Small sheet-metal shops that cut one-off parts and short runs want to bring laser cutting in-house. They buy one machine each, often with their own source, and fit it into an existing workshop. They need an open-frame fibre laser cutting gantry for flat sheet. We build about 20 a year to order, so each must go together without special plant and be serviced by its owner.

The buyer provides a light-tight room with an interlocked door. The source (up to 1.5 kW), chiller and control cabinet stand apart. The source's 12 mm armoured fibre ends in a QBH plug. Gas arrives in 10 mm tube and water in 6 mm tube. Dross, fume and fine metal dust are everywhere. Protective windows are changed often, by hand. Fine contours may be cut slowly.

We are a small machine builder with general machining, sheet-metal, welding and assembly benches, and the usual local suppliers of castings, extrusions, mouldings, coatings, springs and motion parts.

| Need | Target or limit |
|---|---|
| Cutting area | 1,200 x 2,500 mm |
| Nozzle height travel | at least 80 mm |
| Focus set from the control | at least 20 mm range |
| Heaviest sheet | 10 mm steel, 245 kg |
| Heaviest cutting head | 3.5 kg |
| Speed, level / vertical | 1,000 / 250 mm/s |
| Fine contours | within 0.2 mm |
| Fibre bend in motion | radius 175 mm or more |
| Cutting gas / cooling water | 10 / 3 bar |
| Supply for drives and controls | 230 V, 1,200 W |
| Sheet height over floor | 700 to 900 mm |
| Space while cutting | 2.5 x 4.0 m, 1.8 m high |
| Mass without sheet | 500 kg |
| Works cost without source, chiller, cabinet | 15,000 euro |

**Design reasoning**

**What has to move, and what has to stay still**

The sheet weighs 245 kg and the head 3.5 kg, so the sheet lies still and the head travels. A moving table would also need twice the bed's length, about 5 m, and I have 4. That gives a bridge along the bed (Y), a carriage across it (X), a vertical slide (Z) and a focus axis inside the head.

I estimate 43 kg moving along Y and 17.5 kg along X. At 1 m/s the bridge holds 43 x 1² / 2 = 22 J, which the end stops must absorb if a drive fails.

**Long axes without a machined bed**

Profile rails 2.8 m long want a machined bed, and planing a welded frame of that length would eat into the 15,000 euro. I choose aluminium belt modules instead: a 60 mm square 6063 extrusion with two hardened 6 mm rods rolled into it, and a carriage on eight grooved rollers. One section serves all three modules, so one die is spread over about 146 m a year. Four rollers in each carriage sit on eccentric studs, which a tommy bar turns through the profile's flank to take out play.

The Y profiles are 2,850 mm long. Travel, run-out and the carriage with its wipers need 2,500 + 20 + 192 = 2,712 mm. The beam is 1,600 mm of the same section.

The frame is S235 tube, sawn, welded and painted. Each side module lies on five seat plates whose jack screws lift it 0 to 4 mm, so levelling replaces machining. Toe clamps then lock it.

**One motor for two sides**

A servo on each side would keep the bridge squarer, but adds a motor, drive and reduction. I use one 600 W servo at the right rear and carry the turn to the left module through a 14 mm cross shaft.

The module pulley has 26 teeth, 130 mm a turn. Driven directly, 1.91 N m gives only 1.91 / 0.0207 = 92 N, and the bridge's inertia is about 210 times the rotor's. A 3:1 belt stage gives 1.91 x 3 x 0.95 / 0.0207 = 263 N and brings the inertia ratio down to about 23. At 1 m/s the motor turns at 1,385 rpm of its 3,000. At the 780 N peak the reduction belt pulls 16.1 N m / 0.043 m = 375 N.

X has the same stage with a 400 W servo: 175 N rated, 520 N peak.

The cross shaft is the price of this layout. At rated force, with the carriage in the middle, it passes 130 N x 20.7 mm = 2.7 N m over 1,362 mm, and the left side lags by 0.25 mm. At 1 m/s² the lag is 0.04 mm, or about 0.055 mm with the carriage at the far left. The slim beam also twists: I estimate 0.5 mm of nod at the nozzle at rated force, so about 0.08 mm at 1 m/s². Fine contours must therefore run at about 1 m/s².

A limit switch trips 35 mm before the hard stop. The drive brakes in 43 x 1² / (2 x 780) = 28 mm. From 10.5 mm past the switch, two shock absorbers of 28 J each help it, and they can stop a coasting bridge alone.

**Bed**

Twenty-nine slats of 3 mm steel stand loose in two slotted bearers, their tips 790 mm over the floor. Each bearer takes half of the 2,400 N sheet, 0.48 N/mm. Over the 1,200 mm between cross tubes that is 86 N m on the 55 x 4 mm left below the slots, or 43 MPa.

I space the slats at 100 mm. A 50 mm pitch holds small parts better, but 28 more slats at 2.03 kg add 57 kg and more wearing parts. Small parts can fall through into the two dross trays, which draw out at front and rear.

**Z and focus**

Z must hold its height with the power off and follow the sheet quickly, so it gets a 12 x 5 mm ball screw, two 15 mm profile rails and a 100 W servo with a brake. At 3,000 rpm it reaches 250 mm/s. The force is 0.32 x 0.9 x 2π / 0.005 = 362 N, against roughly 80 N for the slide with the heaviest head. A capacitive nozzle sensor feeds the height control.

Focus moves only the collimating lens. A small stepper with a lead screw drives an arm on a 7 mm ball rail, over 24 mm. Moving the whole head would change the nozzle gap.

**A head that stays clean**

The head is a stack of milled 6061 blocks, 64 mm square, dowelled and gasketed. Windows in two drawers close the optics above and below, and thumb screws release the drawers without tools; the lower window's slotted ring then takes a flat key. The lower one faces the gas: at 10 bar a 5 mm silica window over a 26 mm opening sees 1.19 x 1 x 13² / 5² = 8 MPa, while 4 mm would see 12.6 MPa. The focusing lens shifts 1 mm each way on two screws to centre the beam in the nozzle. Cooling water runs through drillings in the blocks.

**Leading a fibre that must not bend**

The 175 mm limit shapes everything above the beam. Both cable chains have 43 mm links that turn at most 14 degrees, so their radius is 43 / (2 sin 7°) = 176 mm. The Y chain lies in a tray hung outside and below the right side tube, which gives its loop the height it needs. The X chain ends on top of a mast, and from there the hoses climb a curved arm.

Taping the fibre into that bundle would be simplest, but the arm's 160 mm curve is too tight. The fibre gets its own bow of 180 mm radius behind the arm, with four ties, and then runs free for 670 mm to its plug.

**Making and buying**

At 20 machines a year nothing but the extrusion earns tooling. Sheet brackets, trays, hood and mast are laser cut and folded. Carriage plates, end blocks and most Z parts are milled from 6061; both bearing seats of an end block are bored in one pass. The module pulleys, the large pulleys and the modules' shafts are turned. Roller bars are C45, because their thin ends carry the outer rollers. Motors, rollers, rails, screw, chains, optics, nozzle and gas parts are bought.

**Assembly and service**

The frame is welded, painted and levelled first. Each module is built on the bench, though the hand tool that rolls the profile's lips over the rods is still to be designed; the two side modules are laid on their seats, coupled and then clamped. Bridge, Z slide, mast and chains follow; the head is built in clean air and goes on after them. Leads start at a panel on the frame with coded sockets, and the chains' bars snap open for laying them.

**Check against the brief**

- Cutting area: met, 1,200 x 2,500 mm between switches.
- Nozzle travel: met, 94 mm. Focus: met; 24 mm of lens travel shifts the focus by about 24 x (125 / 100)² = 37.5 mm.
- Sheet of 245 kg: met, about 52 MPa in the bearers with the slats' own weight, against a yield of 235 MPa.
- Head of 3.5 kg: the Z drive lifts it, as above. The X rollers carry it 190 mm ahead of the beam's centre, and their life is to be tested.
- Speeds: met by motor speed, 1,000 and 250 mm/s.
- Fine contours: to be tested. Lag and nod add to as much as 0.14 mm at 1 m/s², and the belts' stretch comes on top, to be worked out from their maker's stiffness; past 0.2 mm in all, the acceleration must come down. At full acceleration the limit is missed.
- Fibre bend: 176 mm in the chains and 180 mm on the bow. The free arch, estimated at 179 mm at its tightest, is to be tested. A source that asks for 200 mm does not suit this machine.
- Gas and water: the window's 8 MPa is about a sixth of silica's 50 MPa strength; tightness is to be tested.
- Dust: gaskets close the head and felt wipers clean the rods, but belts, Z rails and screw lie open. Their life is to be tested, and covers added if they wear.
- Supply: motor ratings total 1,100 W and the 24 V loads about 34 W, which leaves too little for losses at full rating. At the speeds above, rated torque takes only 277 + 184 + 100 = 561 W. Input with drive losses is to be tested, and acceleration limited to keep peaks under 1,200 W, which leaves the full torque for braking.
- Sheet height: met, 790 mm.
- Space: met, about 2.2 x 3.6 m with both chains at their furthest, and about 1.6 m high.
- Mass: estimated at 400 to 440 kg, to be weighed.
- Cost: not costed; the parts list must be priced before release. The single Y motor, the shared extrusion, the unmachined frame and the folded sheet parts serve it.

design.py (build123d, millimetres) builds the pieces and their assembly, and ends with product, the parts list, where each made piece names the folder of its shop programs. Its other words: bodies: what moves as one, the first standing still; joins: how the copies of a body hold; joints: a tree, each at 0 in the pose drawn; couples: gears, screws, belts and cables; cables: drawn only; order: each copy with the way it comes from, and how far; show: about six seconds of the product at work; slings: cloth or cord fast to two bodies; carries: the load of its use; yearly: how many are made in a year; spec: the ratings, loads, sizes and flows of such a product; drives: what moves each axis; tools: tool points with their payload; unit: two parts of one bought reducer or screw. Part 1 of 5:

FILE: design.py
"""Open-frame fibre laser cutting gantry: slat bed, three belt modules, ball screw slide and motor-focus head."""

import math
from collections import defaultdict
from contextlib import contextmanager
from functools import cache

from build123d import *


# ---------------------------------------------------------------- sizes
# Layout. y = 0 is the front end of the side profiles.
SPAN = 1500
Y_LENGTH, X_LENGTH = 2850, 1600
Y_MODULE_Z, BEAM_Y, BEAM_Z = 770, 335, 919
HEAD_X = 230
Y_TRAVEL, X_TRAVEL = (-200, 2300), (-600 - HEAD_X, 600 - HEAD_X)  # between the limit switches
RUN_OUT, STOP_PLAY = 10, 0.5  # X and Y run on so far past a switch; every stop stands just past its range
Z_TRAVEL, Z_RUN_OUT = (-13, 81), 4  # at the lower switch the nozzle is 1 mm under the slats' tips, so that it reaches thin sheet all over the bed
FOCUS_RANGE = (-12, 12)

# Frame under the bed
SIDE_TUBE, SIDE_TUBE_Y = (100, 50, 5, 7.5), (40, 2840)  # width, height, wall, corner radius
LEG_TUBE, TIE_TUBE = (80, 80, 4, 8), (60, 40, 3, 6)
LEG_YS, TIE_Z, VENT_D = (200, 1400, 2600), 440, 5
FOOT_PLATE, FOOT_PLATE_Z, FOOT_THREAD = 16, 50, 16
DROSS_TRAY, DROSS_SHEET = (1380, 1540, 50), 2
RUNNER, RUNNER_PLAY, TRAY_STOP = (60, 30, 3), 1.5, (200, 40, 4)  # channel: height, flange, wall
HANDLE, HANDLE_X, HANDLE_Z = (120, 40, 10), 300, 28  # centres, reach, bar
CLAMP_YS, CLAMP_OFFSET, CLAMP_ADJUST, TOE_THICK, HEEL = (180, 835, 1490, 2145, 2800), 36.5, 2, 5, (40.5, 42.5, 1)
SEAT_PLATE, SEAT_GAP, JACK_SCREW, JACK_LENGTH = (60, 88, 6), 2, (22, 37), 8  # each seat of a side module can be set from 0 to 4 mm over its tube

# Bed
SLAT_LENGTH, SLAT_HEIGHT, SLAT_SHEET, SLAT_TOP = 1350, 75, 3, 790
SLAT_COUNT, SLAT_PITCH, SLAT_FIRST = 29, 100, -150
TOOTH_PITCH, TOOTH_HEIGHT, TOOTH_LAND = 25, 22, 2
BEARER_X, BEARER_SHEET, BEARER_HEIGHT, BEARER_END, LAP_Z = 415, 4, 83, 50, 737
WORK_SHEET = 2

# Belt module: x along it, z up
PROFILE, MOUTH, ROOM_WALL, ROOM_FLOOR = 60, 20.5, 23, -7.5
PORT, PORT_THREAD_DEPTH = 25, 18
SIDE_SLOT_Z, SLOT_NECK, SLOT_LIP, SLOT_ROOM = -16, 5.4, 2, (9, 5.5)
FLUTE_ZS, TOMMY_X, TOMMY_Z, TOMMY_HOLE = (17, 7, -3), 480, -3.5, (6.8, 11)
ROD_D, ROD_OUT, ROD_PLAY, ROD_Y, ROD_Z = 6, 3, 0.3, 20, 5  # the rods' ends locate the end blocks
DOWEL_OVER = 0.008  # ISO 2338 pins, m6, in reamed holes
ROLLER_D, ROLLER_WIDTH, ROLLER_TO_ROD = 24, 11, 13.8  # SG20 track roller
FIXED_ROLLER_XS, SET_ROLLER_XS = (-79, -35, 35, 79), (-57, -13, 13, 57)
ECCENTRIC, STUD_NUT_Z, STUD_TOP, STUD_HEAD, WASHER = 0.4, 16.4, 19.5, (11.5, 6, 3), 1.6  # the set rollers are turned against their rod until no play is left
BELT_PITCH, BELT_BACK, BELT_WIDTH, PITCH_LINE, GROOVE_DEPTH, GROOVE_R = 5, 1.75, 25, 0.57, 2.2, 1.6  # HTD 5M
PULLEY_TEETH, PULLEY_FACE, PULLEY_LENGTH, PULLEY_HUB = 26, 26, 30, 19
FLANGE_D, FLANGE_SHEET, FLANGE_SEAT, STAKE = 45, 1, 33, (0.8, 0.8)  # stake: width and height of the rim that is rolled over
BLOCK_LENGTH, BLOCK_TOP, BLOCK_POCKET = 85, 40, (31, 58, 68)
AXLE_X, AXLE_Z, COVER_SCREW, COVER_PLATE = 43, 6, 25, 3
SHAFT_D, SHAFT_OVER, SHAFT_END, STUB_D, STUB_END, STUB_KEY_AT = 15, 0.01, 33, 14, 68, 56  # 15 m5
KEY, KEY_LENGTH, KEY_SEAT, KEYWAY_DEPTH = 5, 20, 3, 2.3  # DIN 6885 A 5 x 5
MODULE_BEARING, SEAT_UNDER = (15, 28, 7, 19.2), 0.02  # 6902: bore, outside, width, inner ring; bearing seats are N7, key seats P9
BUFFER_Y, BUFFER_Z, BUFFER_D, BUFFER_HEIGHT, TALL_BUFFER = 26, 35.5, 8, 8, 20
BAR_LENGTH, BAR_WIDTH, BAR_BOTTOM, BAR_END_TOP = 186, 39, 12.1, 19.6
ANCHOR_LENGTH, ANCHOR_WIDTH, ANCHOR_THICK = 60, 42, 9
PLATE_LENGTH, PLATE_WIDTH, PLATE_BOTTOM, PLATE_TOP = 146, 100, 32, 50
END_COVER_SHEET, END_COVER_SCREW = 2, (35, 41)
BESIDE_BELT, BAR_SCREW_XS, BAR_SCREW_SUNK = 16.25, (-24, -8, 8, 24), 4
LOAD_X, LOAD_YS, LOAD_DOWEL = 39, (0, 34), (5, 12)
JAW_LENGTH, JAW_THICK, JAW_TEETH, JAW_SCREW, TENSIONER_BACK = 36, 6, 7, (7.5, 15.6), (24, 12.5)
TENSION_SCREW_Y, TENSION_SCREW_Z, TENSION_GAP = 7, 36, 3  # each end of a belt can be set from 0 to 8 mm
WIPER_SHEET, WIPER_SCREW_Z = 3, 15.8
FLAG_Y, FLAG_SIZE, FLAG_SCREW, FLAG_SCREW_SUNK = -44, (40, 12, 10), 11, 4.5
SWITCH_LENGTH, SWITCH_GAP, SWITCH_SCREW_X, SWITCH_SHELF = 22, 1, 15, 3

# Shock absorbers and their mounts. Lengths along an absorber run back from the tip of its cap.
ABSORBER_THREAD, ABSORBER_CAP, ABSORBER_STROKE, ABSORBER_LENGTH, ABSORBER_NUT = (14, 1.5), (12, 10), 25, 120, (17, 6)
STRIKER_SIZE, STOP_THICK, STOP_AXIS_Z, STOP_BODY, STOP_Z, STOP_NOSE, STOP_SCREW_XS = (16, 33), 24, 2, (40, 90), (-26, 12), (-19, -17, -7), (50, 65, 80)
HOLDER_WIDTH, HOLDER_DEPTH, HOLDER_Z, HOLDER_AXIS_Y, HOLDER_AXIS_ZS, HOLDER_SCREW_X = 40, 26, (15, 65), 14, (26, 54), 12

# Belt reduction: z outward along the module's shaft, x toward the motor
SMALL_TEETH, LARGE_TEETH, CENTRES, REDUCER_BELT_WIDTH, REDUCER_BELT_Z = 18, 54, 80, 15, 52.5  # 5M-350 belt
MOTOR_PLATE, REDUCER_ENDS, SPACER_D, SPACER_LENGTH, GUARD_SHEET, BELT_ADJUST = 8, (-50, 117), 8, 28, 2, 3
SPACERS, MOTOR_PLATE_WIDTH = [(111, 0), (-44, -24), (-44, 24)], 70
HOOD_WIDTH, HOOD_ENDS = 92, (-56, 123)  # inside
LARGE_FACE, LARGE_HUB_D, SET_SCREW_Z, KEY_WAY_IN, MOTOR_KEY_AT = 16, 30, 64.3, 5, 18
SERVO_60 = (60, 50, 70, 5.5, 14, 30)  # flange, pilot, bolt circle, hole, shaft, shaft length
SERVO_40 = (40, 30, 46, 4.5, 8, 25)
X_MOTOR_LENGTH, Y_MOTOR_LENGTH, Z_MOTOR_LENGTH, SERVO_FLANGE = 130, 150, 105, 6
ROTOR_D = {SERVO_60: 35, SERVO_40: 20}
COUPLING, COUPLING_AT = (40, 50), 61

# Bridge
RISER_WIDTH, RISER_LENGTH, RISER_INBOARD, RISER_ROOF, RISER_WALL, RISER_SCREW_XS = 64, 96, 17, 13, 7, (-18, 0, 18)
RISER_TONGUE, RISER_WINDOW = (9, 5.3, 1.8), (36, 16, 46)  # window: width, from, to
TRAY_WIDTH, TRAY_HEIGHT, TRAY_SHEET, TRAY_Y, TRAY_Z = 80, 37, 1.5, 428, 939
LEFT_TRAY_X, RIGHT_TRAY_X, TRAY_DIP = (-760, -36), (-33, 778), (638, 658, 24)
SKID_X, SKID_D, SKID_LENGTH, SKID_SCREW = -748, 16, 70, 22
BRACKET_SHEET, BRACKET_WIDTH, BRACKET_REACH, BRACKET_XS = 3, 40, 126, (-560, -200, 60, 460)
Y_TRAY_X, Y_TRAY_Y, Y_TRAY_Z, Y_TRAY_HEIGHT, Y_BRACKET_YS = 980, (850, 1920), 582.5, 18, (1000, 1920, 2780)
Y_BRACKET_SHEET, Y_BRACKET_WIDTH, Y_BRACKET_SCREW_Z = 4, 100, 720.5
Y_ARM_X, Y_ARM_SHEET, Y_ARM_SCREWS, Y_ARM_EARTH = (715, 835), 5, (730, 780), (815, 80, 0)

# Connector panel. Its sockets stand in a closed box; fibre, gas and water pass outside the box, the water lowest.
PANEL_Y, PANEL_END, PANEL_Z, PANEL_SCREWS, FRAME_EARTH = 600, 945, (583, 743), ((548, 718), (578, 697)), (760, 707)
BOX_AT, BOX_TUBE, BOX_DEPTH, BOX_SCREW, GLAND_PLATE, SOCKET_PITCH = (858, 663), (100, 150, 3, 6), 50, (44, 69), 5, 30
HOSE_X, HOSE_ZS, PANEL_EARTH_Z = 926, {"fibre": 712, "gas": 675, "water in": 620, "water out": 598}, 646
POWER_THREAD, SIGNAL_THREAD, SMALL_THREAD, GAS_UNION, WATER_UNION, GLAND_THREAD = 20, 12, 8, (16, 10), (12, 6), (16, 1.5)  # unions: thread, tube
SOCKET_TAIL, GROMMET_HOLE, FIBRE_SLOT = 10, 20, 13

# Cable chains, 25 x 57 inside. Slopes of the links from the moving end round the loop.
CHAIN_R = 175
LINK_PITCH, LINK_HEIGHT, LINK_WIDTH, LINK_LEAF, LINK_BAR = 43, 36, 72, 3.75, (15, 5.5)
CHAIN_END_LENGTH, CHAIN_END_BASE, CHAIN_SCREW = 48, 3, (-36, 22)
X_CHAIN_START, X_CHAIN_STRAIGHT = -100, 10
X_SLOPES = (0, -1, -1, -2, -3, -4, -6, -8, -9, -11, -18, -26, -34, -42, -56, -70, -84, -98, -112, -126, -139, -153, -165)
Y_CHAIN_START, Y_CHAIN_STRAIGHT = 850, 21
Y_SLOPES = (0, 1, 1, 2, 2, 2, 2, 2, 2, 1, 1, 1, 1, 1, 1, 0, 0, 0, 0, 0, 0, 0, -1, -1, -1, -2, -3, -5, -10, -18, -30, -44, -58, -72, -86, -100, -114, -128, -142, -156)

# X carriage and mast
SADDLE, SADDLE_FLOOR, DECK_SHEET = (160, 90, 34), 6, 6
DECK_SCREWS = [(x, y) for x in (-67, 5) for y in (30, 75)]
MAST_X, MAST_Y, MAST_SHEET, MAST_FOOT, MAST_HEAD = 48, 478, 5, 43, 84
MAST_WIDTHS = ((0, 120), (30, 120), (190, 64), (250, 45))  # height, width
MAST_OVALS = ((22.5, 283, 15, 44, 0), (37, 123, 24, 104, 6.5), (84, 74, 11, 43, 15))  # x, z, half axes, lean
MAST_FOOT_SCREWS, MAST_HEAD_SCREWS = [(x, -25) for x in (12, 44, 76, 108)], [(22.5, -18), (22.5, -77)]
ARM_TOP, ARM_SHEET, ARM_X, ARM_R, ARM_SWEEP, ARM_TIP = 1355, 3, (-104, 84), 160, 48, 22
TIE_X, TIE_Y, TIE_HEIGHT = 20, 32, 25
ARM_EARTH, MAST_EARTH = (-25, 36, 0), (13, MAST_SHEET, 28)

# The fibre, and the bow that guides it behind the cable arm
FIBRE_D, FIBRE_LANE, FIBRE_TURN_R, FIBRE_TURN = 12, (-15, 6), 200, 45  # its lane in the X chain, and its turn from there to the rear
BOW_R, BOW_TILT, BOW_TIE_ANGLES = 180, 30, (5, 25, 45, 65)
BOW_WIDTH, BOW_STEM, BOW_FOLD = 36, 120, 70

# Z slide: origin at the bottom of the back plate's rear face
Z_BOTTOM, BACK_PLATE, BASE_WIDTH, BASE_THICK = 822, (184, 10, 283), 166, 8
BOTTOM_PLATE, TOP_PLATE, END_PLATE_FRONT, END_SCREW_X, END_DOWEL_X = 12, 20, -54, 50, 30
SADDLE_SCREWS = [(x, z) for x in (-29, 29) for z in (154, 174)]
Z_SWITCH_X, Z_SWITCH_GAP, SWITCH_WAY, Z_BUFFERS = 37, 0.5, 10, [(-35, -45), (35, -45)]
RAIL_X, RAIL_Z, RAIL_LENGTH, RAIL_PITCH, RAIL, RAIL_BLOCK, BLOCK_HOLES, GUIDE_HEIGHT = 62, 18, 240, 40, (15, 10), (32, 12, 42), (25, 20), 16  # MGN15C
SCREW_Y, SCREW_D, SCREW_LEAD, NUT_D, NUT_CIRCLE, NUT_FLANGE = -35, 12, 5, 24, 32, 10  # SFU1205
SCREW_BEARING, JOURNAL_OVER = (8, 22, 7, 12.5), 0.005  # 8 k5
TABLE_WIDTH, TABLE_THICK, TABLE_WEB, TABLE_LENGTH, LUG_WIDTH, LUG_LENGTH = 160, 22, 6, 120, 44, 30
MOUNT, MOUNT_SCREW_X, Z_COUPLING, Z_COUPLING_AT = (64, 40, 48), 26, (20, 26), 305
MOUNT_SPIGOT, MOUNT_GAP = (21.95, 2), 0.5  # spigot: diameter, depth in the bearings' seat; the gap under the mount takes up the rings' widths
HEAD_PLATE_WIDTH, HEAD_PLATE_THICK, HEAD_PLATE_Z, HEAD_EARTH = 120, 8, (28, 438), (-50, 189)
HEAD_PLATE_SCREWS = [(x, z) for x in (-33, 33) for z in (49, 129)]
GRID_PITCH, GRID_X, GRID_Z, GRID_COUNT = 20, -50, 198, (6, 12)
REGULATOR_AT, REGULATOR_BODY, REGULATOR_NECK, BOWL_THREAD, REGULATOR_SHEET, REGULATOR_SCREWS = (-82, -88, 388), 40, 30, 33, 3, [(-50, 358), (-50, 378)]
REGULATOR_POST = (-60, -28)
VALVE_AT, VALVE_PORT_Y, VALVE_BODY, VALVE_SCREWS = (50, 328), -14, 44, [(-20, -10), (-20, 10)]
G14, G18 = (13.16, 1.337), (9.73, 0.907)  # pipe threads G1/4 and G1/8: diameter, pitch

# Cutting head
NOZZLE_Z, HEAD_MOUNT, HEAD_BODY, HEAD_CHAMFER, APERTURE = 802, 75.5, 64, 4, 26
GAS_BLOCK_Z, FOCUS_BLOCK_Z, TOP_BLOCK_Z, TUBE_Z, SOCKET_Z, SOCKET_TOP = 56, 110, 215, 275, 317, 352
STACK_SCREW, STACK_GRIP, STACK_DOWEL_X = 25, 32, 26
GASKET, FOAM, FOAM_FITTED = 0.5, 1.5, 1
CAP_THICK, CAP_COLLAR, CAP_SCREW = 4, (52, 4), (14, 27)
CONE_SCREWS, CONE_FLANGE, CONE_END, LOCK_RING_Z = [(x, y) for x in (-24, 24) for y in (-10, 10)], 5, 17, (11, 27)
CONE_THREAD, TUBE_THREAD, RING_THREAD, FINE_PITCH, TUBE_D = 36, 32, 32, 1, 46
DRAWER_WIDTH, DRAWER_REACH, DRAWER_PLAY, DRAWER_RELIEF, DRAWER_FRONT = 38, 20, (0.1, 0.05), 4.5, 4
LOWER_DRAWER, UPPER_DRAWER = (56, -3, 35, 18, [(-12, 28), (12, 28)]), (44, -10, 15, 12, [(0, -5)])  # front's width, from and to; height of the way; screws
LOWER_WINDOW, UPPER_WINDOW, WINDOW_LEDGE, DRAWER_GROOVE = 5, 4, 2.6, (15.3, 17.4, 1.1)  # the groove stretches its O-ring by 2%, which keeps it there
THUMB_HEAD, THUMB_COLLAR, THUMB_NECK, THUMB_THREAD = (12, 2.5), (6, 5), (2.2, 10), 4
OPTIC_D, LENS_BORE, LENS_EDGE, LENS_SEAT, RING_THREAD_DEPTH, THREAD_RUN_OUT = 30, 30.2, 4, 17, 10, 2
OPTIC_SEAL, SEAL_FITTED, WAY_LEAD_IN = (26.5, 2), 1.55, (31, 1)  # O-ring: bore, cord
CONE_SEAL, CERAMIC_SEAL, SEAL_CORD, SEAL_GROOVE = 30, 16, 1.5, (2.2, 1.2)
CONTACT_R, CONTACT_D, CONTACT_LENGTH, WIRE_D, WIRE_R, WIRE_SLANT, WIRE_LENGTH = 13.5, 3, 10, 2.5, 21, 16, 27
CELL_D, CELL_Z, CELL_TAPER_Z, CELL_RIM, CELL_ROOM = 36, (111, 133), (125.5, 131), 41, 43  # the focusing lens can be shifted 1 mm each way
CENTRING_Z, CENTRING_THREAD, CENTRING_LENGTH, BALL_TIP, PLUNGER = 128, (4, 0.5), 22, 1.5, (6, 10)
BARREL_D, BARREL_ROOM, BARREL_Z, BARREL_FLAT, BARREL_BORE_Z, ARM_Z, FOCUS_ARM, ARM_LEG, ARM_SCREW_X = 42, 44, (172, 202), 18.5, 156, 181, (20, 44, 10), 4, 6.5
FOCUS_RAIL, FOCUS_RAIL_Z, FOCUS_RAIL_PITCH, FOCUS_RUNNER, RUNNER_HOLES, FOCUS_GUIDE_HEIGHT = (7, 4.8, 48), 139, 15, (17, 6.5, 22.5), (12, 8), 8  # MGN7C
FOCUS_SWITCH, FOCUS_SWITCH_AT, FOCUS_SWITCH_HOLES = (8, 7, 23), (14.5, 176), (4, 12)
FOCUS_SCREW_Y, FOCUS_MOTOR_Z, FOCUS_BRACKET, FOCUS_BRACKET_SCREW_X, NEMA11_HOLES = 52, 212, (42, 30, 8), 17, 23
HOUSING_Z, HOUSING_FLOOR, HOUSING_WALL, HOUSING_END, HOUSING_WINDOW, BRACKET_THICK = (100, 284), 4, 8.5, 6, (-12, 12, 114, 203), 8
HOUSING_SCREWS = [(x, z) for x in (-17, 17) for z in (122, 172)]
BRACKET_SCREWS = [(x, z) for x in (-27.5, 27.5) for z in (115, 192, 269)]
HEAD_LUGS = [(x, z) for x in (-50, 50) for z in (111, 187)]
FRONT_COVER_Z, FRONT_COVER_SHEET, FRONT_COVER_SCREWS = (130, 211), 2, [(x, z) for x in (-24, 24) for z in (147, 173)]
GAS_PORT_Z, SENSOR_PORT_Z, TOP_WATER, LENS_WATER = 68, 62, (23, 8, (255, 238)), (20, 140)
PREAMP_AT, PREAMP, PREAMP_HOLES, PREAMP_LID, PREAMP_LEDGE, PREAMP_SUMP, PREAMP_PORT_Z = (-5, 153), (44, 39, 25), (36, 31), 3, 8, 3, 19
BOARD, BOARD_CORNER, BOARD_HOLES = (36, 23, 1.6), 3, [(-14.5, -7.5), (14.5, 7.5)]
BOARD_PLUGS = {"J1": [(9, 0), (9, -2), (9, -4)], "J2": [(-9, -1), (-9, 1)]}

PITCH = {2: 0.4, 2.5: 0.45, 3: 0.5, 4: 0.7, 5: 0.8, 6: 1, 8: 1.25, 16: 2}
CLEARANCE = {2: 2.4, 2.5: 2.9, 3: 3.4, 4: 4.5, 5: 5.5, 6: 6.6}
COUNTERBORE = {2: 4.2, 3: 6, 4: 7.5, 5: 9.5, 6: 11}
CAP_HEAD = {2: (3.8, 1.5), 2.5: (4.5, 2), 3: (5.5, 2.5), 4: (7, 3), 5: (8.5, 4), 6: (10, 5)}  # ISO 4762: head, key
BUTTON_HEAD = {3: (5.7, 2), 4: (7.6, 2.5), 5: (9.5, 3)}  # ISO 7380: head, key

# Worked out
HALF = PROFILE / 2
Y_RANGE, X_RANGE, Z_RANGE = ((low - more, high + more) for (low, high), more in ((Y_TRAVEL, RUN_OUT), (X_TRAVEL, RUN_OUT), (Z_TRAVEL, Z_RUN_OUT)))
FIXED_ROLLERS, SET_ROLLERS = ([(x, side * (ROD_Y - ROLLER_TO_ROD)) for x in xs] for xs, side in ((FIXED_ROLLER_XS, 1), (SET_ROLLER_XS, -1)))
ROLLERS = FIXED_ROLLERS + SET_ROLLERS
LOAD_HOLES = [(s * LOAD_X, y) for s in (-1, 1) for y in LOAD_YS]
LOAD_DOWELS = [(s * LOAD_X, sum(LOAD_YS) / 2) for s in (-1, 1)]
FLANK_X = (SPAN + SIDE_TUBE[0]) / 2
SIDE_TUBE_TOP = Y_MODULE_Z - HALF - SEAT_PLATE[2] - SEAT_GAP
CROSS_TUBE_TOP = SIDE_TUBE_TOP - SIDE_TUBE[1]
LEG_LENGTH = CROSS_TUBE_TOP - LEG_TUBE[1] - FOOT_PLATE_Z - FOOT_PLATE
SLAT_YS = [SLAT_FIRST + k * SLAT_PITCH for k in range(SLAT_COUNT)]
RISER_HEIGHT = BEAM_Z - HALF - Y_MODULE_Z - PLATE_TOP
BRACKET_DROP = TRAY_Z - BEAM_Z - SIDE_SLOT_Z
Y_BRACKET_DROP, Y_BRACKET_REACH = Y_BRACKET_SCREW_Z - Y_TRAY_Z + Y_BRACKET_SHEET, Y_TRAY_X + TRAY_WIDTH / 2 - FLANK_X
SADDLE_Y, SADDLE_Z = BEAM_Y - PLATE_WIDTH / 2, BEAM_Z + PLATE_TOP
DECK_TOP = SADDLE_Z + SADDLE[2] + DECK_SHEET
MAST_HEIGHT = ARM_TOP - ARM_SHEET - DECK_TOP
BASE_FRONT = -BACK_PLATE[1] - BASE_THICK
BASE_TOP = BACK_PLATE[2] - TOP_PLATE
THRUST_TOP = BACK_PLATE[2] - MOUNT_SPIGOT[1]
TABLE_Z = [BOTTOM_PLATE + BUFFER_HEIGHT + STOP_PLAY - Z_RANGE[0] + z for z in (0, TABLE_LENGTH)]
Z_SWITCHES = [(Z_SWITCH_X, edge + end) for edge, end in zip(TABLE_Z, Z_TRAVEL)]
TABLE_BACK = BASE_FRONT - GUIDE_HEIGHT
TABLE_FRONT = TABLE_BACK - TABLE_THICK
HEAD_PLATE_FRONT = TABLE_FRONT - HEAD_PLATE_THICK
RAIL_HOLE_ZS = [RAIL_Z + RAIL_PITCH * (k + 0.5) for k in range(RAIL_LENGTH // RAIL_PITCH)]
BLOCK_PLACES = [(x, z) for x in (-RAIL_X, RAIL_X) for z in (TABLE_Z[0] + RAIL_BLOCK[2] / 2, TABLE_Z[1] - RAIL_BLOCK[2] / 2)]
NUT_HOLES = [(NUT_CIRCLE / 2 * math.cos(math.radians(a)), NUT_CIRCLE / 2 * math.sin(math.radians(a))) for a in (30, 150, 210, 330)]
SIDE = HEAD_BODY / 2
HEAD_Y = SADDLE_Y + HEAD_PLATE_FRONT - HEAD_MOUNT
HOUSING_FRONT, HOUSING_BACK = SIDE + GASKET, HEAD_MOUNT - BRACKET_THICK - GASKET
FLOOR_Y = HOUSING_FRONT + HOUSING_FLOOR

UP, DOWN, RIGHT, LEFT, BACK, FRONT = (0, 0, 1), (0, 0, -1), (1, 0, 0), (-1, 0, 0), (0, 1, 0), (0, -1, 0)
CUT = Mode.SUBTRACT
STANDING, HANGING = (Align.CENTER, Align.CENTER, Align.MIN), (Align.CENTER, Align.CENTER, Align.MAX)


def tip_radius(teeth):
    return teeth * BELT_PITCH / math.tau - PITCH_LINE


BELT_UNDER = AXLE_Z + tip_radius(PULLEY_TEETH)
CHANNEL_FLOOR = round(BELT_UNDER - 0.1, 1)


def corners(x, y):
    return [(i * x, j * y) for i in (-1, 1) for j in (-1, 1)]


def chain_pivots(slopes, drop, straight):
    """A chain's pivots from its moving end; the link that leaves the loop lands on the tray."""
    fallen = -sum(LINK_PITCH * math.sin(math.radians(s)) for s in slopes)
    landing = -180 + math.degrees(math.asin((drop - fallen) / LINK_PITCH))
    pivots = [(0, 0, slopes[0])]
    for slope in (*slopes[1:], landing, *[-180] * (straight + 1)):
        x, z, before = pivots[-1]
        pivots.append((x + LINK_PITCH * math.cos(math.radians(before)), z + LINK_PITCH * math.sin(math.radians(before)), slope))
    return pivots


X_PIVOTS = chain_pivots(X_SLOPES, ARM_TOP - TRAY_Z - TRAY_SHEET, X_CHAIN_STRAIGHT)
Y_PIVOTS = chain_pivots(Y_SLOPES, TRAY_Z - Y_TRAY_Z - TRAY_SHEET, Y_CHAIN_STRAIGHT)
X_CHAIN_FIXED, Y_CHAIN_FIXED = X_CHAIN_START - X_PIVOTS[-1][0], Y_CHAIN_START + Y_PIVOTS[-1][0]


# ---------------------------------------------------------------- features
def at(point, way=UP):
    """A place whose z points along way."""
    return Location(Plane(point, x_dir=UP if way[0] and not way[2] else RIGHT, z_dir=way))


def block(x0, x1, y0, y1, z0, z1, mode=Mode.ADD):
    with Locations(((x0 + x1) / 2, (y0 + y1) / 2, (z0 + z1) / 2)):
        Box(abs(x1 - x0), abs(y1 - y0), abs(z1 - z0), mode=mode)


def area(x0, x1, y0, y1, radius=0, mode=Mode.ADD):
    with Locations(((x0 + x1) / 2, (y0 + y1) / 2)):
        if radius:
            RectangleRounded(abs(x1 - x0), abs(y1 - y0), radius, mode=mode)
        else:
            Rectangle(abs(x1 - x0), abs(y1 - y0), mode=mode)


def pad(plane, x0, x1, y0, y1, amount, radius=0, mode=Mode.ADD):
    """A rectangle on the plane, extruded: a boss, or with CUT a pocket."""
    with BuildSketch(plane) as outline:
        area(x0, x1, y0, y1, radius)
    extrude(outline.sketch, amount, dir=plane.z_dir, mode=mode)


def across(y):
    """The upright plane at y, drawn in x and z; it looks to the front."""
    return Plane.XZ.offset(-y)


def boss(points, way, d, height):
    with Locations(*[at(p, way) for p in points]):
        Cylinder(d / 2, height, align=STANDING)


def hexagon(point, way, flats, height, mode=Mode.ADD):
    with BuildSketch(Plane(at(point, way))) as outline:
        RegularPolygon(flats / 2, 6, major_radius=False)
    extrude(outline.sketch, height, dir=way, mode=mode)


def bore(points, way, d, depth, point=0, lead_in=0):
    """Holes into the face that looks along way; point is the angle of the drill's tip."""
    with Locations(*[at(p, way) for p in points]):
        Cylinder(d / 2, depth, align=HANGING, mode=CUT)
        if lead_in:
            Cone(d / 2, d / 2 + lead_in, lead_in, align=HANGING, mode=CUT)
        if point:
            with Locations((0, 0, -depth)):
                Cone(0, d / 2, d / 2 / math.tan(math.radians(point / 2)), align=HANGING, mode=CUT)


def tapped(points, way, size, depth):
    """Blind threads, drilled three pitches deeper."""
    bore(points, way, size, depth)
    bore(points, way, size - PITCH[size], depth + 3 * PITCH[size], point=140)


def screw_holes(points, way, size, depth, sunk=0):
    bore(points, way, CLEARANCE[size], depth)
    if sunk:
        bore(points, way, COUNTERBORE[size], sunk)


def dowel_seats(points, way, d, depth):
    """A hole for the first dowel, and for the second a slot that points to it."""
    bore(points[:1], way, d, depth, point=140)
    first, second = map(Vector, points)
    with BuildSketch(Plane(second, second - first, way)) as slot:
        SlotCenterToCenter(2, d + 0.04)
    extrude(slot.sketch, -depth, dir=way, mode=CUT)


def turned(outline, mode=Mode.ADD):
    """Revolves (radius, z) about the z axis."""
    with BuildSketch(Plane.XZ) as section:
        Polygon(*outline, align=None)
    revolve(section.sketch, Axis.Z, mode=mode)


def folded(plane, path, sheet, radius, start, end, mode=Mode.ADD):
    """Bent sheet seen on edge: path is its middle, radius the inside of the bends."""
    with BuildSketch(plane) as edge_on:
        with BuildLine():
            FilletPolyline(*path, radius=radius + sheet / 2)
        trace(line_width=sheet)
    extrude(edge_on.sketch.moved(Location(plane.z_dir * start)), end - start, dir=plane.z_dir, mode=mode)


def thread(male, d, pitch, start, end):
    return {"male": male, "d": d, "pitch": pitch, "from": list(start), "to": list(end)}


def tapped_holes(points, way, size, depth):
    return [thread(False, size, PITCH[size], p, Vector(p) - Vector(way) * depth) for p in points]


# ---------------------------------------------------------------- frame and bed
def box_tube(section, length):
    width, height, wall, radius = section
    with BuildSketch(Plane.YZ.offset(-length / 2)) as outline:
        RectangleRounded(width, height, radius)
        RectangleRounded(width - 2 * wall, height - 2 * wall, radius - wall, mode=CUT)
    extrude(outline.sketch, length, dir=RIGHT)


def side_tube_holes():
    """Threads for the toe clamps on top, and for brackets, panel and earth stud on the flank."""
    middle, z = sum(SIDE_TUBE_Y) / 2, SIDE_TUBE_TOP - SIDE_TUBE[1] / 2
    top = [(y - middle, side * CLAMP_OFFSET, SIDE_TUBE[1] / 2) for y in CLAMP_YS for side in (-1, 1)]
    flank = [*((y, Y_BRACKET_SCREW_Z) for y in Y_BRACKET_YS), *PANEL_SCREWS, FRAME_EARTH]
    return top, [(y - middle, -SIDE_TUBE[0] / 2, height - z) for y, height in flank]


def make_side_tube():
    top, flank = side_tube_holes()
    with BuildPart() as tube:
        box_tube(SIDE_TUBE, SIDE_TUBE_Y[1] - SIDE_TUBE_Y[0])
        bore(top, UP, 5, SIDE_TUBE[2])
        bore(flank, FRONT, 5, SIDE_TUBE[2])
    return tube.part


def make_cross_tube():
    with BuildPart() as tube:
        box_tube(LEG_TUBE, SPAN + SIDE_TUBE[0])
    return tube.part


def make_leg():
    with BuildPart() as tube:
        box_tube(LEG_TUBE, LEG_LENGTH)
    return tube.part


def tie(length):
    with BuildPart() as tube:
        box_tube(TIE_TUBE, length)
        bore([(0, 0, -TIE_TUBE[1] / 2)], DOWN, VENT_D, TIE_TUBE[2])
    return tube.part


def make_cross_tie():
    return tie(SPAN - LEG_TUBE[0])


def make_long_tie():
    return tie(LEG_YS[1] - LEG_YS[0] - LEG_TUBE[0])


def make_foot_plate():
    with BuildPart() as plate:
        with BuildSketch():
            RectangleRounded(LEG_TUBE[0] + 16, LEG_TUBE[1] + 16, 8)
            Circle(FOOT_THREAD / 2, mode=CUT)
        extrude(amount=FOOT_PLATE)
    return plate.part


def make_levelling_foot():
    with BuildPart() as foot:
        turned([(0, 0), (40, 0), (40, 6), (14, 16), (0, 16)])
        hexagon((0, 0, 16), UP, 19, 8)
        boss([(0, 0, 24)], UP, FOOT_THREAD, 70)
    return foot.part


def make_slat_bearer():
    with BuildPart() as bearer:
        with BuildSketch():
            area(SLAT_YS[0] - BEARER_END, SLAT_YS[-1] + BEARER_END, 0, BEARER_HEIGHT)
            with Locations(*[(y, LAP_Z - CROSS_TUBE_TOP) for y in SLAT_YS]):
                Rectangle(SLAT_SHEET + 0.5, BEARER_HEIGHT, align=(Align.CENTER, Align.MIN), mode=CUT)
        extrude(amount=BEARER_SHEET)
    return bearer.part


def make_slat():
    gullet = SLAT_HEIGHT - TOOTH_HEIGHT
    with BuildPart() as slat:
        with BuildSketch():
            area(-SLAT_LENGTH / 2, SLAT_LENGTH / 2, 0, gullet)
            with Locations((0, gullet)), GridLocations(TOOTH_PITCH, 0, SLAT_LENGTH // TOOTH_PITCH, 1):
                root, tip = (TOOTH_PITCH - TOOTH_LAND) / 2, TOOTH_LAND / 2
                Polygon((-root, 0), (root, 0), (tip, TOOTH_HEIGHT), (-tip, TOOTH_HEIGHT), align=None)
            with Locations((-BEARER_X, 0), (BEARER_X, 0)):
                Rectangle(BEARER_SHEET + 1, 2 * (LAP_Z - SLAT_TOP + SLAT_HEIGHT), mode=CUT)
        extrude(amount=SLAT_SHEET)
    return slat.part


HANDLE_SCREWS = [(x + s * HANDLE[0] / 2, DROSS_SHEET - DROSS_TRAY[1] / 2, HANDLE_Z) for x in (-HANDLE_X, HANDLE_X) for s in (-1, 1)]


def make_dross_tray():
    (width, length, height), t = DROSS_TRAY, DROSS_SHEET
    x, y, relief = (width - t) / 2, (length - t) / 2, 3 * t
    with BuildPart() as tray:
        folded(Plane.XZ, [(-x, height), (-x, t / 2), (x, t / 2), (x, height)], t, t, relief - length / 2, length / 2 - relief)
        folded(Plane.YZ, [(-y, height), (-y, t / 2), (y, t / 2), (y, height)], t, t, relief - width / 2, width / 2 - relief)
        screw_holes(HANDLE_SCREWS, BACK, 5, t)
    return tray.part


def make_tray_runner():
    """Both dross trays slide on its lower flange, and its upper flange keeps a drawn tray from tipping"""
    (height, flange, t), end = RUNNER, DROSS_TRAY[1] + TRAY_STOP[2] / 2
    with BuildPart() as runner:
        block(-end, end, -height / 2, height / 2, 0, flange)
        block(-end, end, t - height / 2, height / 2 - t, t, flange, CUT)
    return runner.part


def make_tray_stop():
    length, height, thick = TRAY_STOP
    with BuildPart() as stop:
        pad(Plane.XY.offset(-thick / 2), -length / 2, length / 2, 0, height, thick)
    return stop.part


HANDLE_FEET = [(s * HANDLE[0] / 2, 0, 0) for s in (-1, 1)]


def make_tray_handle():
    centres, reach, d = HANDLE
    with BuildPart() as handle:
        with BuildLine(Plane.XZ) as bow:
            FilletPolyline((-centres / 2, 0), (-centres / 2, reach), (centres / 2, reach), (centres / 2, 0), radius=1.5 * d)
        with BuildSketch(), Locations(HANDLE_FEET[0]):
            Circle(d / 2)
        sweep(path=bow.line)
        bore(HANDLE_FEET, DOWN, 5, 12)
    return handle.part


JACK_HOLES = [(*p, -HALF) for p in corners(*JACK_SCREW)]
SEAT_HOLES = [(0, s * CLAMP_OFFSET, -HALF) for s in (-1, 1)]


def make_seat_plate():
    """In the module's coordinates. Four jack screws set its height and tilt on the welded tube, and the toe clamps' screws lock it"""
    length, width, thick = SEAT_PLATE
    with BuildPart() as plate:
        pad(Plane.XY.offset(-HALF), -length / 2, length / 2, -width / 2, width / 2, -thick, 4)
        bore(JACK_HOLES, UP, 5, thick)
        screw_holes(SEAT_HOLES, UP, 5, thick)
    return plate.part


def make_toe_clamp():
    """In the module's coordinates. It stands on its heel, its toe bears on the lip of the side slot, and its slot lets the modules be set parallel."""
    toe = SIDE_SLOT_Z - SLOT_NECK / 2
    with BuildPart() as clamp:
        block(-15, 15, HALF + 0.3, HEEL[1], -HALF, toe + TOE_THICK)
        block(-15, 15, HALF - SLOT_LIP, HALF + 0.3, toe, toe + TOE_THICK)
        block(-15, 15, HALF, HEEL[0], -HALF, HEEL[2] - HALF, CUT)
        with BuildSketch(), Locations((0, CLAMP_OFFSET)):
            SlotCenterToCenter(CLAMP_ADJUST, CLEARANCE[5], rotation=90)
        extrude(amount=-HALF, mode=CUT)
    return clamp.part


# ---------------------------------------------------------------- belt modules
@cache
def profile_section():
    with BuildSketch() as section:
        RectangleRounded(PROFILE, PROFILE, 2)
        area(-ROOM_WALL, ROOM_WALL, ROOM_FLOOR, MOUTH, 2, CUT)
        area(-MOUTH, MOUTH, 0, PROFILE, mode=CUT)
        area(-14, 14, -18, -11, 1, CUT)  # the belt's return
        area(-SLOT_ROOM[0] / 2, SLOT_ROOM[0] / 2, -HALF + SLOT_LIP, -HALF + SLOT_LIP + SLOT_ROOM[1], 0.4, CUT)
        area(-SLOT_NECK / 2, SLOT_NECK / 2, -HALF, -HALF + 3, mode=CUT)
        for s in (-1, 1):
            area(s * (ROD_Y - 1), s * (ROOM_WALL + 2), ROD_Z - 5, ROD_Z + 5, 1)
            area(s * (HALF - SLOT_LIP - SLOT_ROOM[1]), s * (HALF - SLOT_LIP), SIDE_SLOT_Z - SLOT_ROOM[0] / 2, SIDE_SLOT_Z + SLOT_ROOM[0] / 2, 0.4, CUT)
            area(s * (HALF - 3), s * HALF, SIDE_SLOT_Z - SLOT_NECK / 2, SIDE_SLOT_Z + SLOT_NECK / 2, mode=CUT)
            area(s * 9, s * 18, -26, -21.5, 1, CUT)
            for z in FLUTE_ZS:
                area(s * (HALF - 1.5), s * (HALF + 2), z - 2, z + 2, 0.8, CUT)
        with Locations((-ROD_Y, ROD_Z), (ROD_Y, ROD_Z)):
            Circle(ROD_D / 2, mode=CUT)
        with Locations(*corners(PORT, PORT)):
            Circle((5 - PITCH[5]) / 2, mode=CUT)
    return section.sketch


def profile(length):
    """A 3 mm tommy bar reaches each eccentric stud of the loaded carriage through the hole in the flank"""
    with BuildPart() as extrusion:
        extrude(Plane.YZ.offset(-length / 2) * profile_section(), length, dir=RIGHT)
        for end in (-1, 1):
            bore([(end * length / 2, y, z) for y, z in corners(PORT, PORT)], (end, 0, 0), 5, PORT_THREAD_DEPTH)
        bore([(TOMMY_X, -HALF, TOMMY_Z)], FRONT, *TOMMY_HOLE, point=118)
    return extrusion.part


def make_y_profile():
    return profile(Y_LENGTH)


def make_x_profile():
    return profile(X_LENGTH)


def round_bar(d, length, lead_in=0):
    with BuildPart() as bar:
        Cylinder(d / 2, length, rotation=(0, 90, 0))
        if lead_in:
            chamfer(bar.edges().filter_by(GeomType.CIRCLE), lead_in)
    return bar.part


def make_y_guide_rod():
    return round_bar(ROD_D, Y_LENGTH + 2 * ROD_OUT, 0.5)


def make_x_guide_rod():
    return round_bar(ROD_D, X_LENGTH + 2 * ROD_OUT, 0.5)


def make_cross_shaft():
    return round_bar(STUB_D, SPAN - 2 * STUB_END - 2)


def make_end_block():
    width, height, depth = BLOCK_POCKET
    with BuildPart() as housing:
        with BuildSketch(across(HALF)) as outline:
            area(0, BLOCK_LENGTH, -HALF, BLOCK_TOP)
            chamfer(outline.vertices().group_by(Axis.X)[-1].sort_by(Axis.Y)[-1], 2)
        extrude(amount=PROFILE)
        pad(Plane.YZ, -width / 2, width / 2, AXLE_Z - height / 2, AXLE_Z + height / 2, depth, 8.5, CUT)
        screw_holes([(BLOCK_LENGTH, y, z) for y, z in corners(PORT, PORT)], RIGHT, 5, BLOCK_LENGTH)
        tapped([(0, s * BUFFER_Y, BUFFER_Z) for s in (-1, 1)], LEFT, 3, 7)
        bore([(0, s * ROD_Y, ROD_Z) for s in (-1, 1)], LEFT, ROD_D + ROD_PLAY, ROD_OUT + 1, point=140)
        for s in (-1, 1):
            bore([(AXLE_X, s * HALF, AXLE_Z)], (0, s, 0), MODULE_BEARING[1] - SEAT_UNDER, HALF, lead_in=0.5)
            tapped([(AXLE_X + x, s * HALF, AXLE_Z + z) for x, z in corners(COVER_SCREW, COVER_SCREW)], (0, s, 0), 4, 10)
    return housing.part


def make_bearing_cover():
    """Its spigot stops 0.1 short of the bearing's outer ring."""
    spigot = HALF - PULLEY_LENGTH / 2 - MODULE_BEARING[2] - 0.1
    with BuildPart() as cover:
        pad(Plane.XY, -HALF, HALF, -HALF, HALF, COVER_PLATE, 4)
        radius = MODULE_BEARING[1] / 2 - 0.04
        turned([(0, 0), (radius, 0), (radius, -spigot), (0, -spigot)])
        bore([(0, 0, -spigot)], DOWN, 24, spigot)
        bore([(0, 0, COVER_PLATE)], UP, SHAFT_D + 1, COVER_PLATE)
        screw_holes([(x, y, COVER_PLATE) for x, y in corners(COVER_SCREW, COVER_SCREW)], UP, 4, COVER_PLATE)
    return cover.part


def toothed(teeth, z0, z1):
    """An HTD 5M rim."""
    tip = tip_radius(teeth)
    centre, flare = tip - GROOVE_DEPTH + GROOVE_R, math.radians(10)
    x, y = centre - GROOVE_R * math.sin(flare), GROOVE_R * math.cos(flare)
    with BuildSketch() as groove:
        with BuildLine():
            ThreePointArc((x, y), (centre - GROOVE_R, 0), (x, -y))
            Polyline((x, -y), (x + 2, -y - 2 * math.tan(flare)), (x + 2, y + 2 * math.tan(flare)), (x, y))
        make_face()
    with BuildSketch(Plane.XY.offset(z0)) as rim:
        Circle(tip)
        with PolarLocations(0, teeth):
            add(groove.sketch, mode=CUT)
    extrude(rim.sketch, z1 - z0, dir=UP)


def keyed_bore(d, z0, z1):
    bore([(0, 0, z1)], UP, d, z1 - z0, lead_in=0.5)
    block(0, d / 2 + KEYWAY_DEPTH, -KEY / 2, KEY / 2, z0, z1, CUT)


def pulley_end(staked):
    """From the hub out to the teeth, as (radius, z): the flange's seat stands proud, and its rim is rolled over the flange."""
    (width, height), r, face = STAKE, FLANGE_SEAT / 2, PULLEY_FACE / 2
    flange = face + FLANGE_SHEET
    rim = [(r - width, flange + height), (r - width, flange + height / 2), (r + width, flange + height / 2), (r + width, flange), (r, flange)] if staked else [(r, flange + height)]
    return [(PULLEY_HUB / 2, PULLEY_LENGTH / 2), (PULLEY_HUB / 2, flange + height), *rim, (r, face)]


def make_module_pulley(staked=True):
    end = pulley_end(staked)
    with BuildPart() as pulley:
        toothed(PULLEY_TEETH, -PULLEY_FACE / 2, PULLEY_FACE / 2)
        turned([(0, PULLEY_LENGTH / 2), *end, *((r, -z) for r, z in reversed(end)), (0, -PULLEY_LENGTH / 2)])
        keyed_bore(SHAFT_D, -PULLEY_LENGTH / 2, PULLEY_LENGTH / 2)
        bore([(-tip_radius(PULLEY_TEETH), 0, 0)], LEFT, 4, tip_radius(PULLEY_TEETH))
    return pulley.part


def make_pulley_flange():
    with BuildPart() as flange:
        with BuildSketch():
            Circle(FLANGE_D / 2)
            Circle(FLANGE_SEAT / 2 + 0.1, mode=CUT)
        extrude(amount=FLANGE_SHEET)
    return flange.part


def make_large_pulley():
    """A hexagon key reaches the motor plate's screws through its four holes."""
    z0, z1 = REDUCER_BELT_Z - LARGE_FACE / 2, REDUCER_BELT_Z + LARGE_FACE / 2
    with BuildPart() as pulley:
        toothed(LARGE_TEETH, z0, z1)
        boss([(0, 0, z1)], UP, LARGE_HUB_D, STUB_END - z1)
        keyed_bore(STUB_D, z0, STUB_END)
        bore([(0, LARGE_HUB_D / 2, SET_SCREW_Z)], BACK, 4, LARGE_HUB_D / 2)
        bore([(*p, z1) for p in corners(COVER_SCREW, COVER_SCREW)], UP, KEY_WAY_IN, LARGE_FACE)
    return pulley.part


def make_motor_pulley():
    z0, z1 = REDUCER_BELT_Z - LARGE_FACE / 2, REDUCER_BELT_Z + LARGE_FACE / 2
    with BuildPart() as pulley:
        toothed(SMALL_TEETH, z0, z1)
        boss([(0, 0, z0 - 1), (0, 0, z1)], UP, 32, 1)
        boss([(0, 0, z0 - 1)], DOWN, 24, 6.5)
        keyed_bore(STUB_D, z0 - 7.5, z1 + 1)
        bore([(0, 12, z0 - 4.3)], BACK, 4, 12)
    return pulley.part


def shaft_end(stub):
    """Half of a module's shaft from its middle outward, as (radius, z)."""
    r, s = (SHAFT_D + SHAFT_OVER) / 2, STUB_D / 2
    return [(r, SHAFT_END - 0.5), (s, SHAFT_END), *([(s, STUB_END - 0.5), (s - 0.5, STUB_END), (0, STUB_END)] if stub else [(0, SHAFT_END)])]


def key_seat(d, z):
    with BuildSketch(Plane.YZ.offset(d / 2 - KEY_SEAT)) as seat, Locations((0, z)):
        SlotOverall(KEY_LENGTH, KEY - SEAT_UNDER, rotation=90)
    extrude(seat.sketch, KEY, dir=RIGHT, mode=CUT)


def shaft(lower_stub, upper_stub):
    with BuildPart() as axle:
        turned([*((r, -z) for r, z in reversed(shaft_end(lower_stub))), *shaft_end(upper_stub)])
        key_seat(SHAFT_D, 0)
        if upper_stub:
            key_seat(STUB_D, STUB_KEY_AT)
    return axle.part


def make_idler_shaft():
    return shaft(False, False)


def make_drive_shaft():
    return shaft(False, True)


def make_through_shaft():
    return shaft(True, True)

def belt(big, small, centres, width):
    """The belt's back round two pulleys; its teeth are left off"""
    def loop(r0, r1, mode):
        lean = math.asin((r0 - r1) / centres)
        s, c = math.sin(lean), math.cos(lean)
        with BuildSketch() as outline:
            with BuildLine():
                ThreePointArc((r0 * s, r0 * c), (-r0, 0), (r0 * s, -r0 * c))
                Line((r0 * s, -r0 * c), (centres + r1 * s, -r1 * c))
                ThreePointArc((centres + r1 * s, -r1 * c), (centres + r1, 0), (centres + r1 * s, r1 * c))
                Line((centres + r1 * s, r1 * c), (r0 * s, r0 * c))
            make_face()
        extrude(outline.sketch, width / 2, both=True, mode=mode)

    with BuildPart() as band:
        loop(tip_radius(big) + BELT_BACK, tip_radius(small) + BELT_BACK, Mode.ADD)
        loop(tip_radius(big), tip_radius(small), CUT)
    return band.part


def make_y_belt():
    return belt(PULLEY_TEETH, PULLEY_TEETH, Y_LENGTH + 2 * AXLE_X, BELT_WIDTH)


def make_x_belt():
    return belt(PULLEY_TEETH, PULLEY_TEETH, X_LENGTH + 2 * AXLE_X, BELT_WIDTH)


def make_reducer_belt():
    return belt(LARGE_TEETH, SMALL_TEETH, CENTRES, REDUCER_BELT_WIDTH)


BAR_SCREWS = [(x, s * BESIDE_BELT) for x in BAR_SCREW_XS for s in (-1, 1)]
FLAG_SCREWS = [(s * FLAG_SCREW, FLAG_Y) for s in (-1, 1)]
STUD_HOLES = [(x + ECCENTRIC, y) for x, y in SET_ROLLERS]
END_COVER_SCREWS = [(s * END_COVER_SCREW[0], END_COVER_SCREW[1]) for s in (-1, 1)]


def make_roller_bar():
    """Eight rollers on a long steel bar share the tilting moments. Its ends are low, so that the belt's jaws slide in over them."""
    x, y, middle = BAR_LENGTH / 2, BAR_WIDTH / 2, ANCHOR_LENGTH / 2
    with BuildPart() as bar:
        block(-x, x, -y, y, BAR_BOTTOM, BAR_END_TOP)
        block(-middle, middle, -y, y, BAR_BOTTOM, PLATE_BOTTOM)
        block(-x, x, -BELT_WIDTH / 2 - 0.5, BELT_WIDTH / 2 + 0.5, CHANNEL_FLOOR, PLATE_BOTTOM, CUT)
        bore([(*p, BAR_BOTTOM) for p in FIXED_ROLLERS], DOWN, 6, PLATE_BOTTOM)
        bore([(*p, CHANNEL_FLOOR) for p in STUD_HOLES], UP, 12, CHANNEL_FLOOR - STUD_NUT_Z)
        bore([(*p, BAR_BOTTOM) for p in STUD_HOLES], DOWN, 5.1, PLATE_BOTTOM)
        tapped([(*p, PLATE_BOTTOM) for p in BAR_SCREWS], UP, 3, 8)
        for end in (-1, 1):
            tapped([(end * x, 0, WIPER_SCREW_Z)], (end, 0, 0), 3, 6)
    return bar.part


STUD_HEAD_Z, STUD_JOURNAL, STUD_SHOULDER_Z, STUD_THREAD_Z = ROD_Z - ROLLER_WIDTH / 2, 5.98, BAR_BOTTOM - 0.3, STUD_NUT_Z - 1.6
CAPSTAN_HOLES = [((STUD_HEAD[0] / 2 * x, STUD_HEAD[0] / 2 * y, TOMMY_Z), (x, y, 0)) for x, y in ((math.sin(a), math.cos(a)) for a in (0, math.pi / 3, -math.pi / 3))]


def make_eccentric_stud():
    """In the carriage's heights: a capstan head under the roller, the journal, and a thread off its centre. Its locked nut turns with it."""
    d, height, tommy = STUD_HEAD
    with BuildPart() as stud:
        boss([(0, 0, STUD_HEAD_Z)], DOWN, d, height)
        boss([(0, 0, STUD_HEAD_Z)], UP, STUD_JOURNAL, STUD_SHOULDER_Z - STUD_HEAD_Z)
        boss([(ECCENTRIC, 0, STUD_HEAD_Z)], UP, 5, STUD_TOP - STUD_HEAD_Z)
        for mouth, way in CAPSTAN_HOLES:
            bore([mouth], way, tommy, d)
    return stud.part


def make_belt_anchor():
    """Clamped between roller bar and carriage plate; the tension screws draw both jaws toward it."""
    x, y, top = ANCHOR_LENGTH / 2, ANCHOR_WIDTH / 2, PLATE_BOTTOM + ANCHOR_THICK
    with BuildPart() as anchor:
        block(-x, x, -y, y, PLATE_BOTTOM, top)
        screw_holes([(*p, top) for p in BAR_SCREWS], UP, 3, ANCHOR_THICK)
        for end in (-1, 1):
            tapped([(end * x, s * TENSION_SCREW_Y, TENSION_SCREW_Z) for s in (-1, 1)], (end, 0, 0), 4, 16)
    return anchor.part


def make_carriage_plate():
    """The belt's jaws come out at the ends of its channel, with the riser or saddle left in place."""
    thick, channel_y = PLATE_TOP - PLATE_BOTTOM, ANCHOR_WIDTH / 2 + 0.5
    with BuildPart() as plate:
        pad(Plane.XY.offset(PLATE_BOTTOM), -PLATE_LENGTH / 2, PLATE_LENGTH / 2, -PLATE_WIDTH / 2, PLATE_WIDTH / 2, thick, 2)
        block(-PLATE_LENGTH, PLATE_LENGTH, -channel_y, channel_y, PLATE_BOTTOM, PLATE_BOTTOM + ANCHOR_THICK, CUT)
        screw_holes([(*p, PLATE_TOP) for p in BAR_SCREWS], UP, 3, thick, sunk=BAR_SCREW_SUNK)
        bore([(*p, PLATE_TOP) for p in LOAD_HOLES], UP, 6, thick)
        bore([(*p, PLATE_TOP) for p in LOAD_DOWELS], UP, LOAD_DOWEL[0], thick)
        tapped([(*p, PLATE_BOTTOM) for p in FLAG_SCREWS], DOWN, 4, 10)
        for end in (-1, 1):
            tapped([(end * PLATE_LENGTH / 2, y, z) for y, z in END_COVER_SCREWS], (end, 0, 0), 3, 8)
    return plate.part


def make_carriage_end_cover():
    """Its notch leaves the belt's tension screws free."""
    notch = TENSIONER_BACK[0] / 2 + 1
    with BuildPart() as cover:
        with BuildSketch():
            area(-PLATE_WIDTH / 2, PLATE_WIDTH / 2, PLATE_BOTTOM, PLATE_TOP, 2)
            area(-notch, notch, 0, PLATE_BOTTOM + ANCHOR_THICK, 2, CUT)
            with Locations(*END_COVER_SCREWS):
                Circle(CLEARANCE[3] / 2, mode=CUT)
        extrude(amount=END_COVER_SHEET)
    return cover.part


JAW_HOLES = [(JAW_LENGTH / 2 + x, y) for x, y in corners(*JAW_SCREW)]
BELT_TOP = BELT_UNDER + BELT_BACK


def make_belt_tensioner():
    width, height = TENSIONER_BACK
    with BuildPart() as jaw:
        block(0, JAW_LENGTH, -BAR_WIDTH / 2, BAR_WIDTH / 2, BELT_TOP, BELT_TOP + JAW_THICK)
        block(0, JAW_LENGTH, -width / 2, width / 2, BELT_TOP, BELT_TOP + height)
        screw_holes([(*p, BELT_TOP) for p in JAW_HOLES], DOWN, 3, JAW_THICK)
        screw_holes([(JAW_LENGTH, s * TENSION_SCREW_Y, TENSION_SCREW_Z) for s in (-1, 1)], RIGHT, 4, JAW_LENGTH)
    return jaw.part


def make_belt_clamp():
    """Its grooves take seven teeth of an HTD 5M belt."""
    with BuildPart() as plate:
        block(0, JAW_LENGTH, -BAR_WIDTH / 2, BAR_WIDTH / 2, BELT_UNDER - JAW_THICK, BELT_UNDER)
        with BuildSketch(Plane.XY.offset(BELT_UNDER)), Locations((JAW_LENGTH / 2, 0)), GridLocations(BELT_PITCH, 0, JAW_TEETH, 1):
            SlotCenterToCenter(BELT_WIDTH - 1, 2 * GROOVE_R, rotation=90)
        extrude(amount=-GROOVE_DEPTH, mode=CUT)
        bore([(*p, BELT_UNDER) for p in JAW_HOLES], UP, 3, JAW_THICK)
    return plate.part


def make_rod_wiper():
    with BuildPart() as felt:
        with BuildSketch():
            area(1.5 - ROD_Y, ROD_Y - 1.5, ROD_Z - 5, BAR_END_TOP, 1)
            with Locations((-ROD_Y, ROD_Z), (ROD_Y, ROD_Z)):
                Circle(ROD_D / 2, mode=CUT)
            with Locations((0, WIPER_SCREW_Z)):
                Circle(1.6, mode=CUT)
        extrude(amount=WIPER_SHEET)
    return felt.part


def flag(width, height):
    """In the carriage's coordinates, flush with the plate's edge."""
    x, edge, bottom = FLAG_SIZE[0] / 2, -PLATE_WIDTH / 2, PLATE_BOTTOM - height
    with BuildPart() as steel:
        block(-x, x, edge, edge + width, bottom, PLATE_BOTTOM)
        screw_holes([(*p, bottom) for p in FLAG_SCREWS], DOWN, 4, height, sunk=FLAG_SCREW_SUNK)
    return steel.part


def make_switch_flag():
    return flag(*FLAG_SIZE[1:])


def make_striker():
    """Trips the Y switches, and then meets the shock absorbers; the tommy bar passes under it"""
    return flag(*STRIKER_SIZE)


def make_switch_bracket():
    t, y = BRACKET_SHEET, -HALF - BRACKET_SHEET / 2
    with BuildPart() as bracket:
        folded(Plane.YZ, [(y, SIDE_SLOT_Z - 9), (y, SWITCH_SHELF - t / 2), (FLAG_Y - 8, SWITCH_SHELF - t / 2)], t, t, -9, SWITCH_SCREW_X + 9)
        screw_holes([(SWITCH_SCREW_X, -HALF - t, SIDE_SLOT_Z)], FRONT, 5, t)
        bore([(0, FLAG_Y, SWITCH_SHELF)], UP, 8, t)
    return bracket.part


STOP_Y, STOP_SWITCH_X = -HALF - STOP_THICK / 2, -RUN_OUT - STOP_PLAY


def make_end_stop():
    """Clamped in a side module's outer slot, either way round; x = 0 at the absorber's tip. Its nose takes the limit switch"""
    (x0, x1), (z0, z1), (tip, under, top), y = STOP_BODY, STOP_Z, STOP_NOSE, STOP_THICK / 2
    with BuildPart() as stop:
        with BuildSketch(across(y)) as outline:
            Polygon((x0, z0), (x1, z0), (x1, z1), (x0, z1), (x0, top), (tip, top), (tip, under), (x0, under), align=None)
            fillet([v for v in outline.vertices() if v.X == x0 and z0 < v.Y < z1], 6.5)
        extrude(amount=STOP_THICK)
        screw_holes([(x, y, SIDE_SLOT_Z) for x in STOP_SCREW_XS], BACK, 5, STOP_THICK)
        bore([(x1, 0, STOP_AXIS_Z)], RIGHT, ABSORBER_THREAD[0], x1 - tip)
        bore([(STOP_SWITCH_X, 0, top)], UP, 8, top - under)
    return stop.part


def make_shock_absorber():
    """The tip of its cap is at z = 0."""
    front = -ABSORBER_CAP[1] - ABSORBER_STROKE
    with BuildPart() as body:
        boss([(0, 0, front)], DOWN, ABSORBER_THREAD[0], ABSORBER_LENGTH + front)
        bore([(0, 0, front)], UP, 4.05, ABSORBER_STROKE + 10)
    return body.part


def make_absorber_rod():
    with BuildPart() as rod:
        boss([(0, 0, 0)], DOWN, *ABSORBER_CAP)
        chamfer(rod.edges().sort_by(Axis.Z)[-1], 1)
        boss([(0, 0, 0)], DOWN, 4, ABSORBER_CAP[1] + ABSORBER_STROKE + 8)
    return rod.part


# ---------------------------------------------------------------- belt reduction
def servo_holes(servo):
    return corners(*[servo[2] / math.sqrt(8)] * 2)


def make_motor_plate():
    """Slots let it slide on the end block to tension the belt."""
    with BuildPart() as plate:
        with BuildSketch():
            area(*REDUCER_ENDS, -MOTOR_PLATE_WIDTH / 2, MOTOR_PLATE_WIDTH / 2, 4)
            SlotCenterToCenter(BELT_ADJUST, STUB_D + 6, mode=CUT)
            with Locations(*corners(COVER_SCREW, COVER_SCREW)):
                SlotCenterToCenter(BELT_ADJUST, CLEARANCE[4], mode=CUT)
        extrude(amount=MOTOR_PLATE)
        bore([(CENTRES, 0, 0)], DOWN, SERVO_60[1], MOTOR_PLATE, lead_in=0.5)
        bore([(CENTRES + x, y, 0) for x, y in servo_holes(SERVO_60)], DOWN, 5, MOTOR_PLATE)
        bore([(*p, 0) for p in SPACERS], DOWN, 4, MOTOR_PLATE)
    return plate.part


def make_belt_guard():
    with BuildPart() as guard:
        with BuildSketch():
            area(*REDUCER_ENDS, -HALF - 1, HALF + 1, 4)
            Circle(LARGE_HUB_D / 2 + 2, mode=CUT)
            with Locations((CENTRES, 0)):
                Circle(STUB_D / 2 + 3, mode=CUT)
            with Locations(*SPACERS):
                Circle(CLEARANCE[4] / 2, mode=CUT)
        extrude(amount=GUARD_SHEET)
    return guard.part
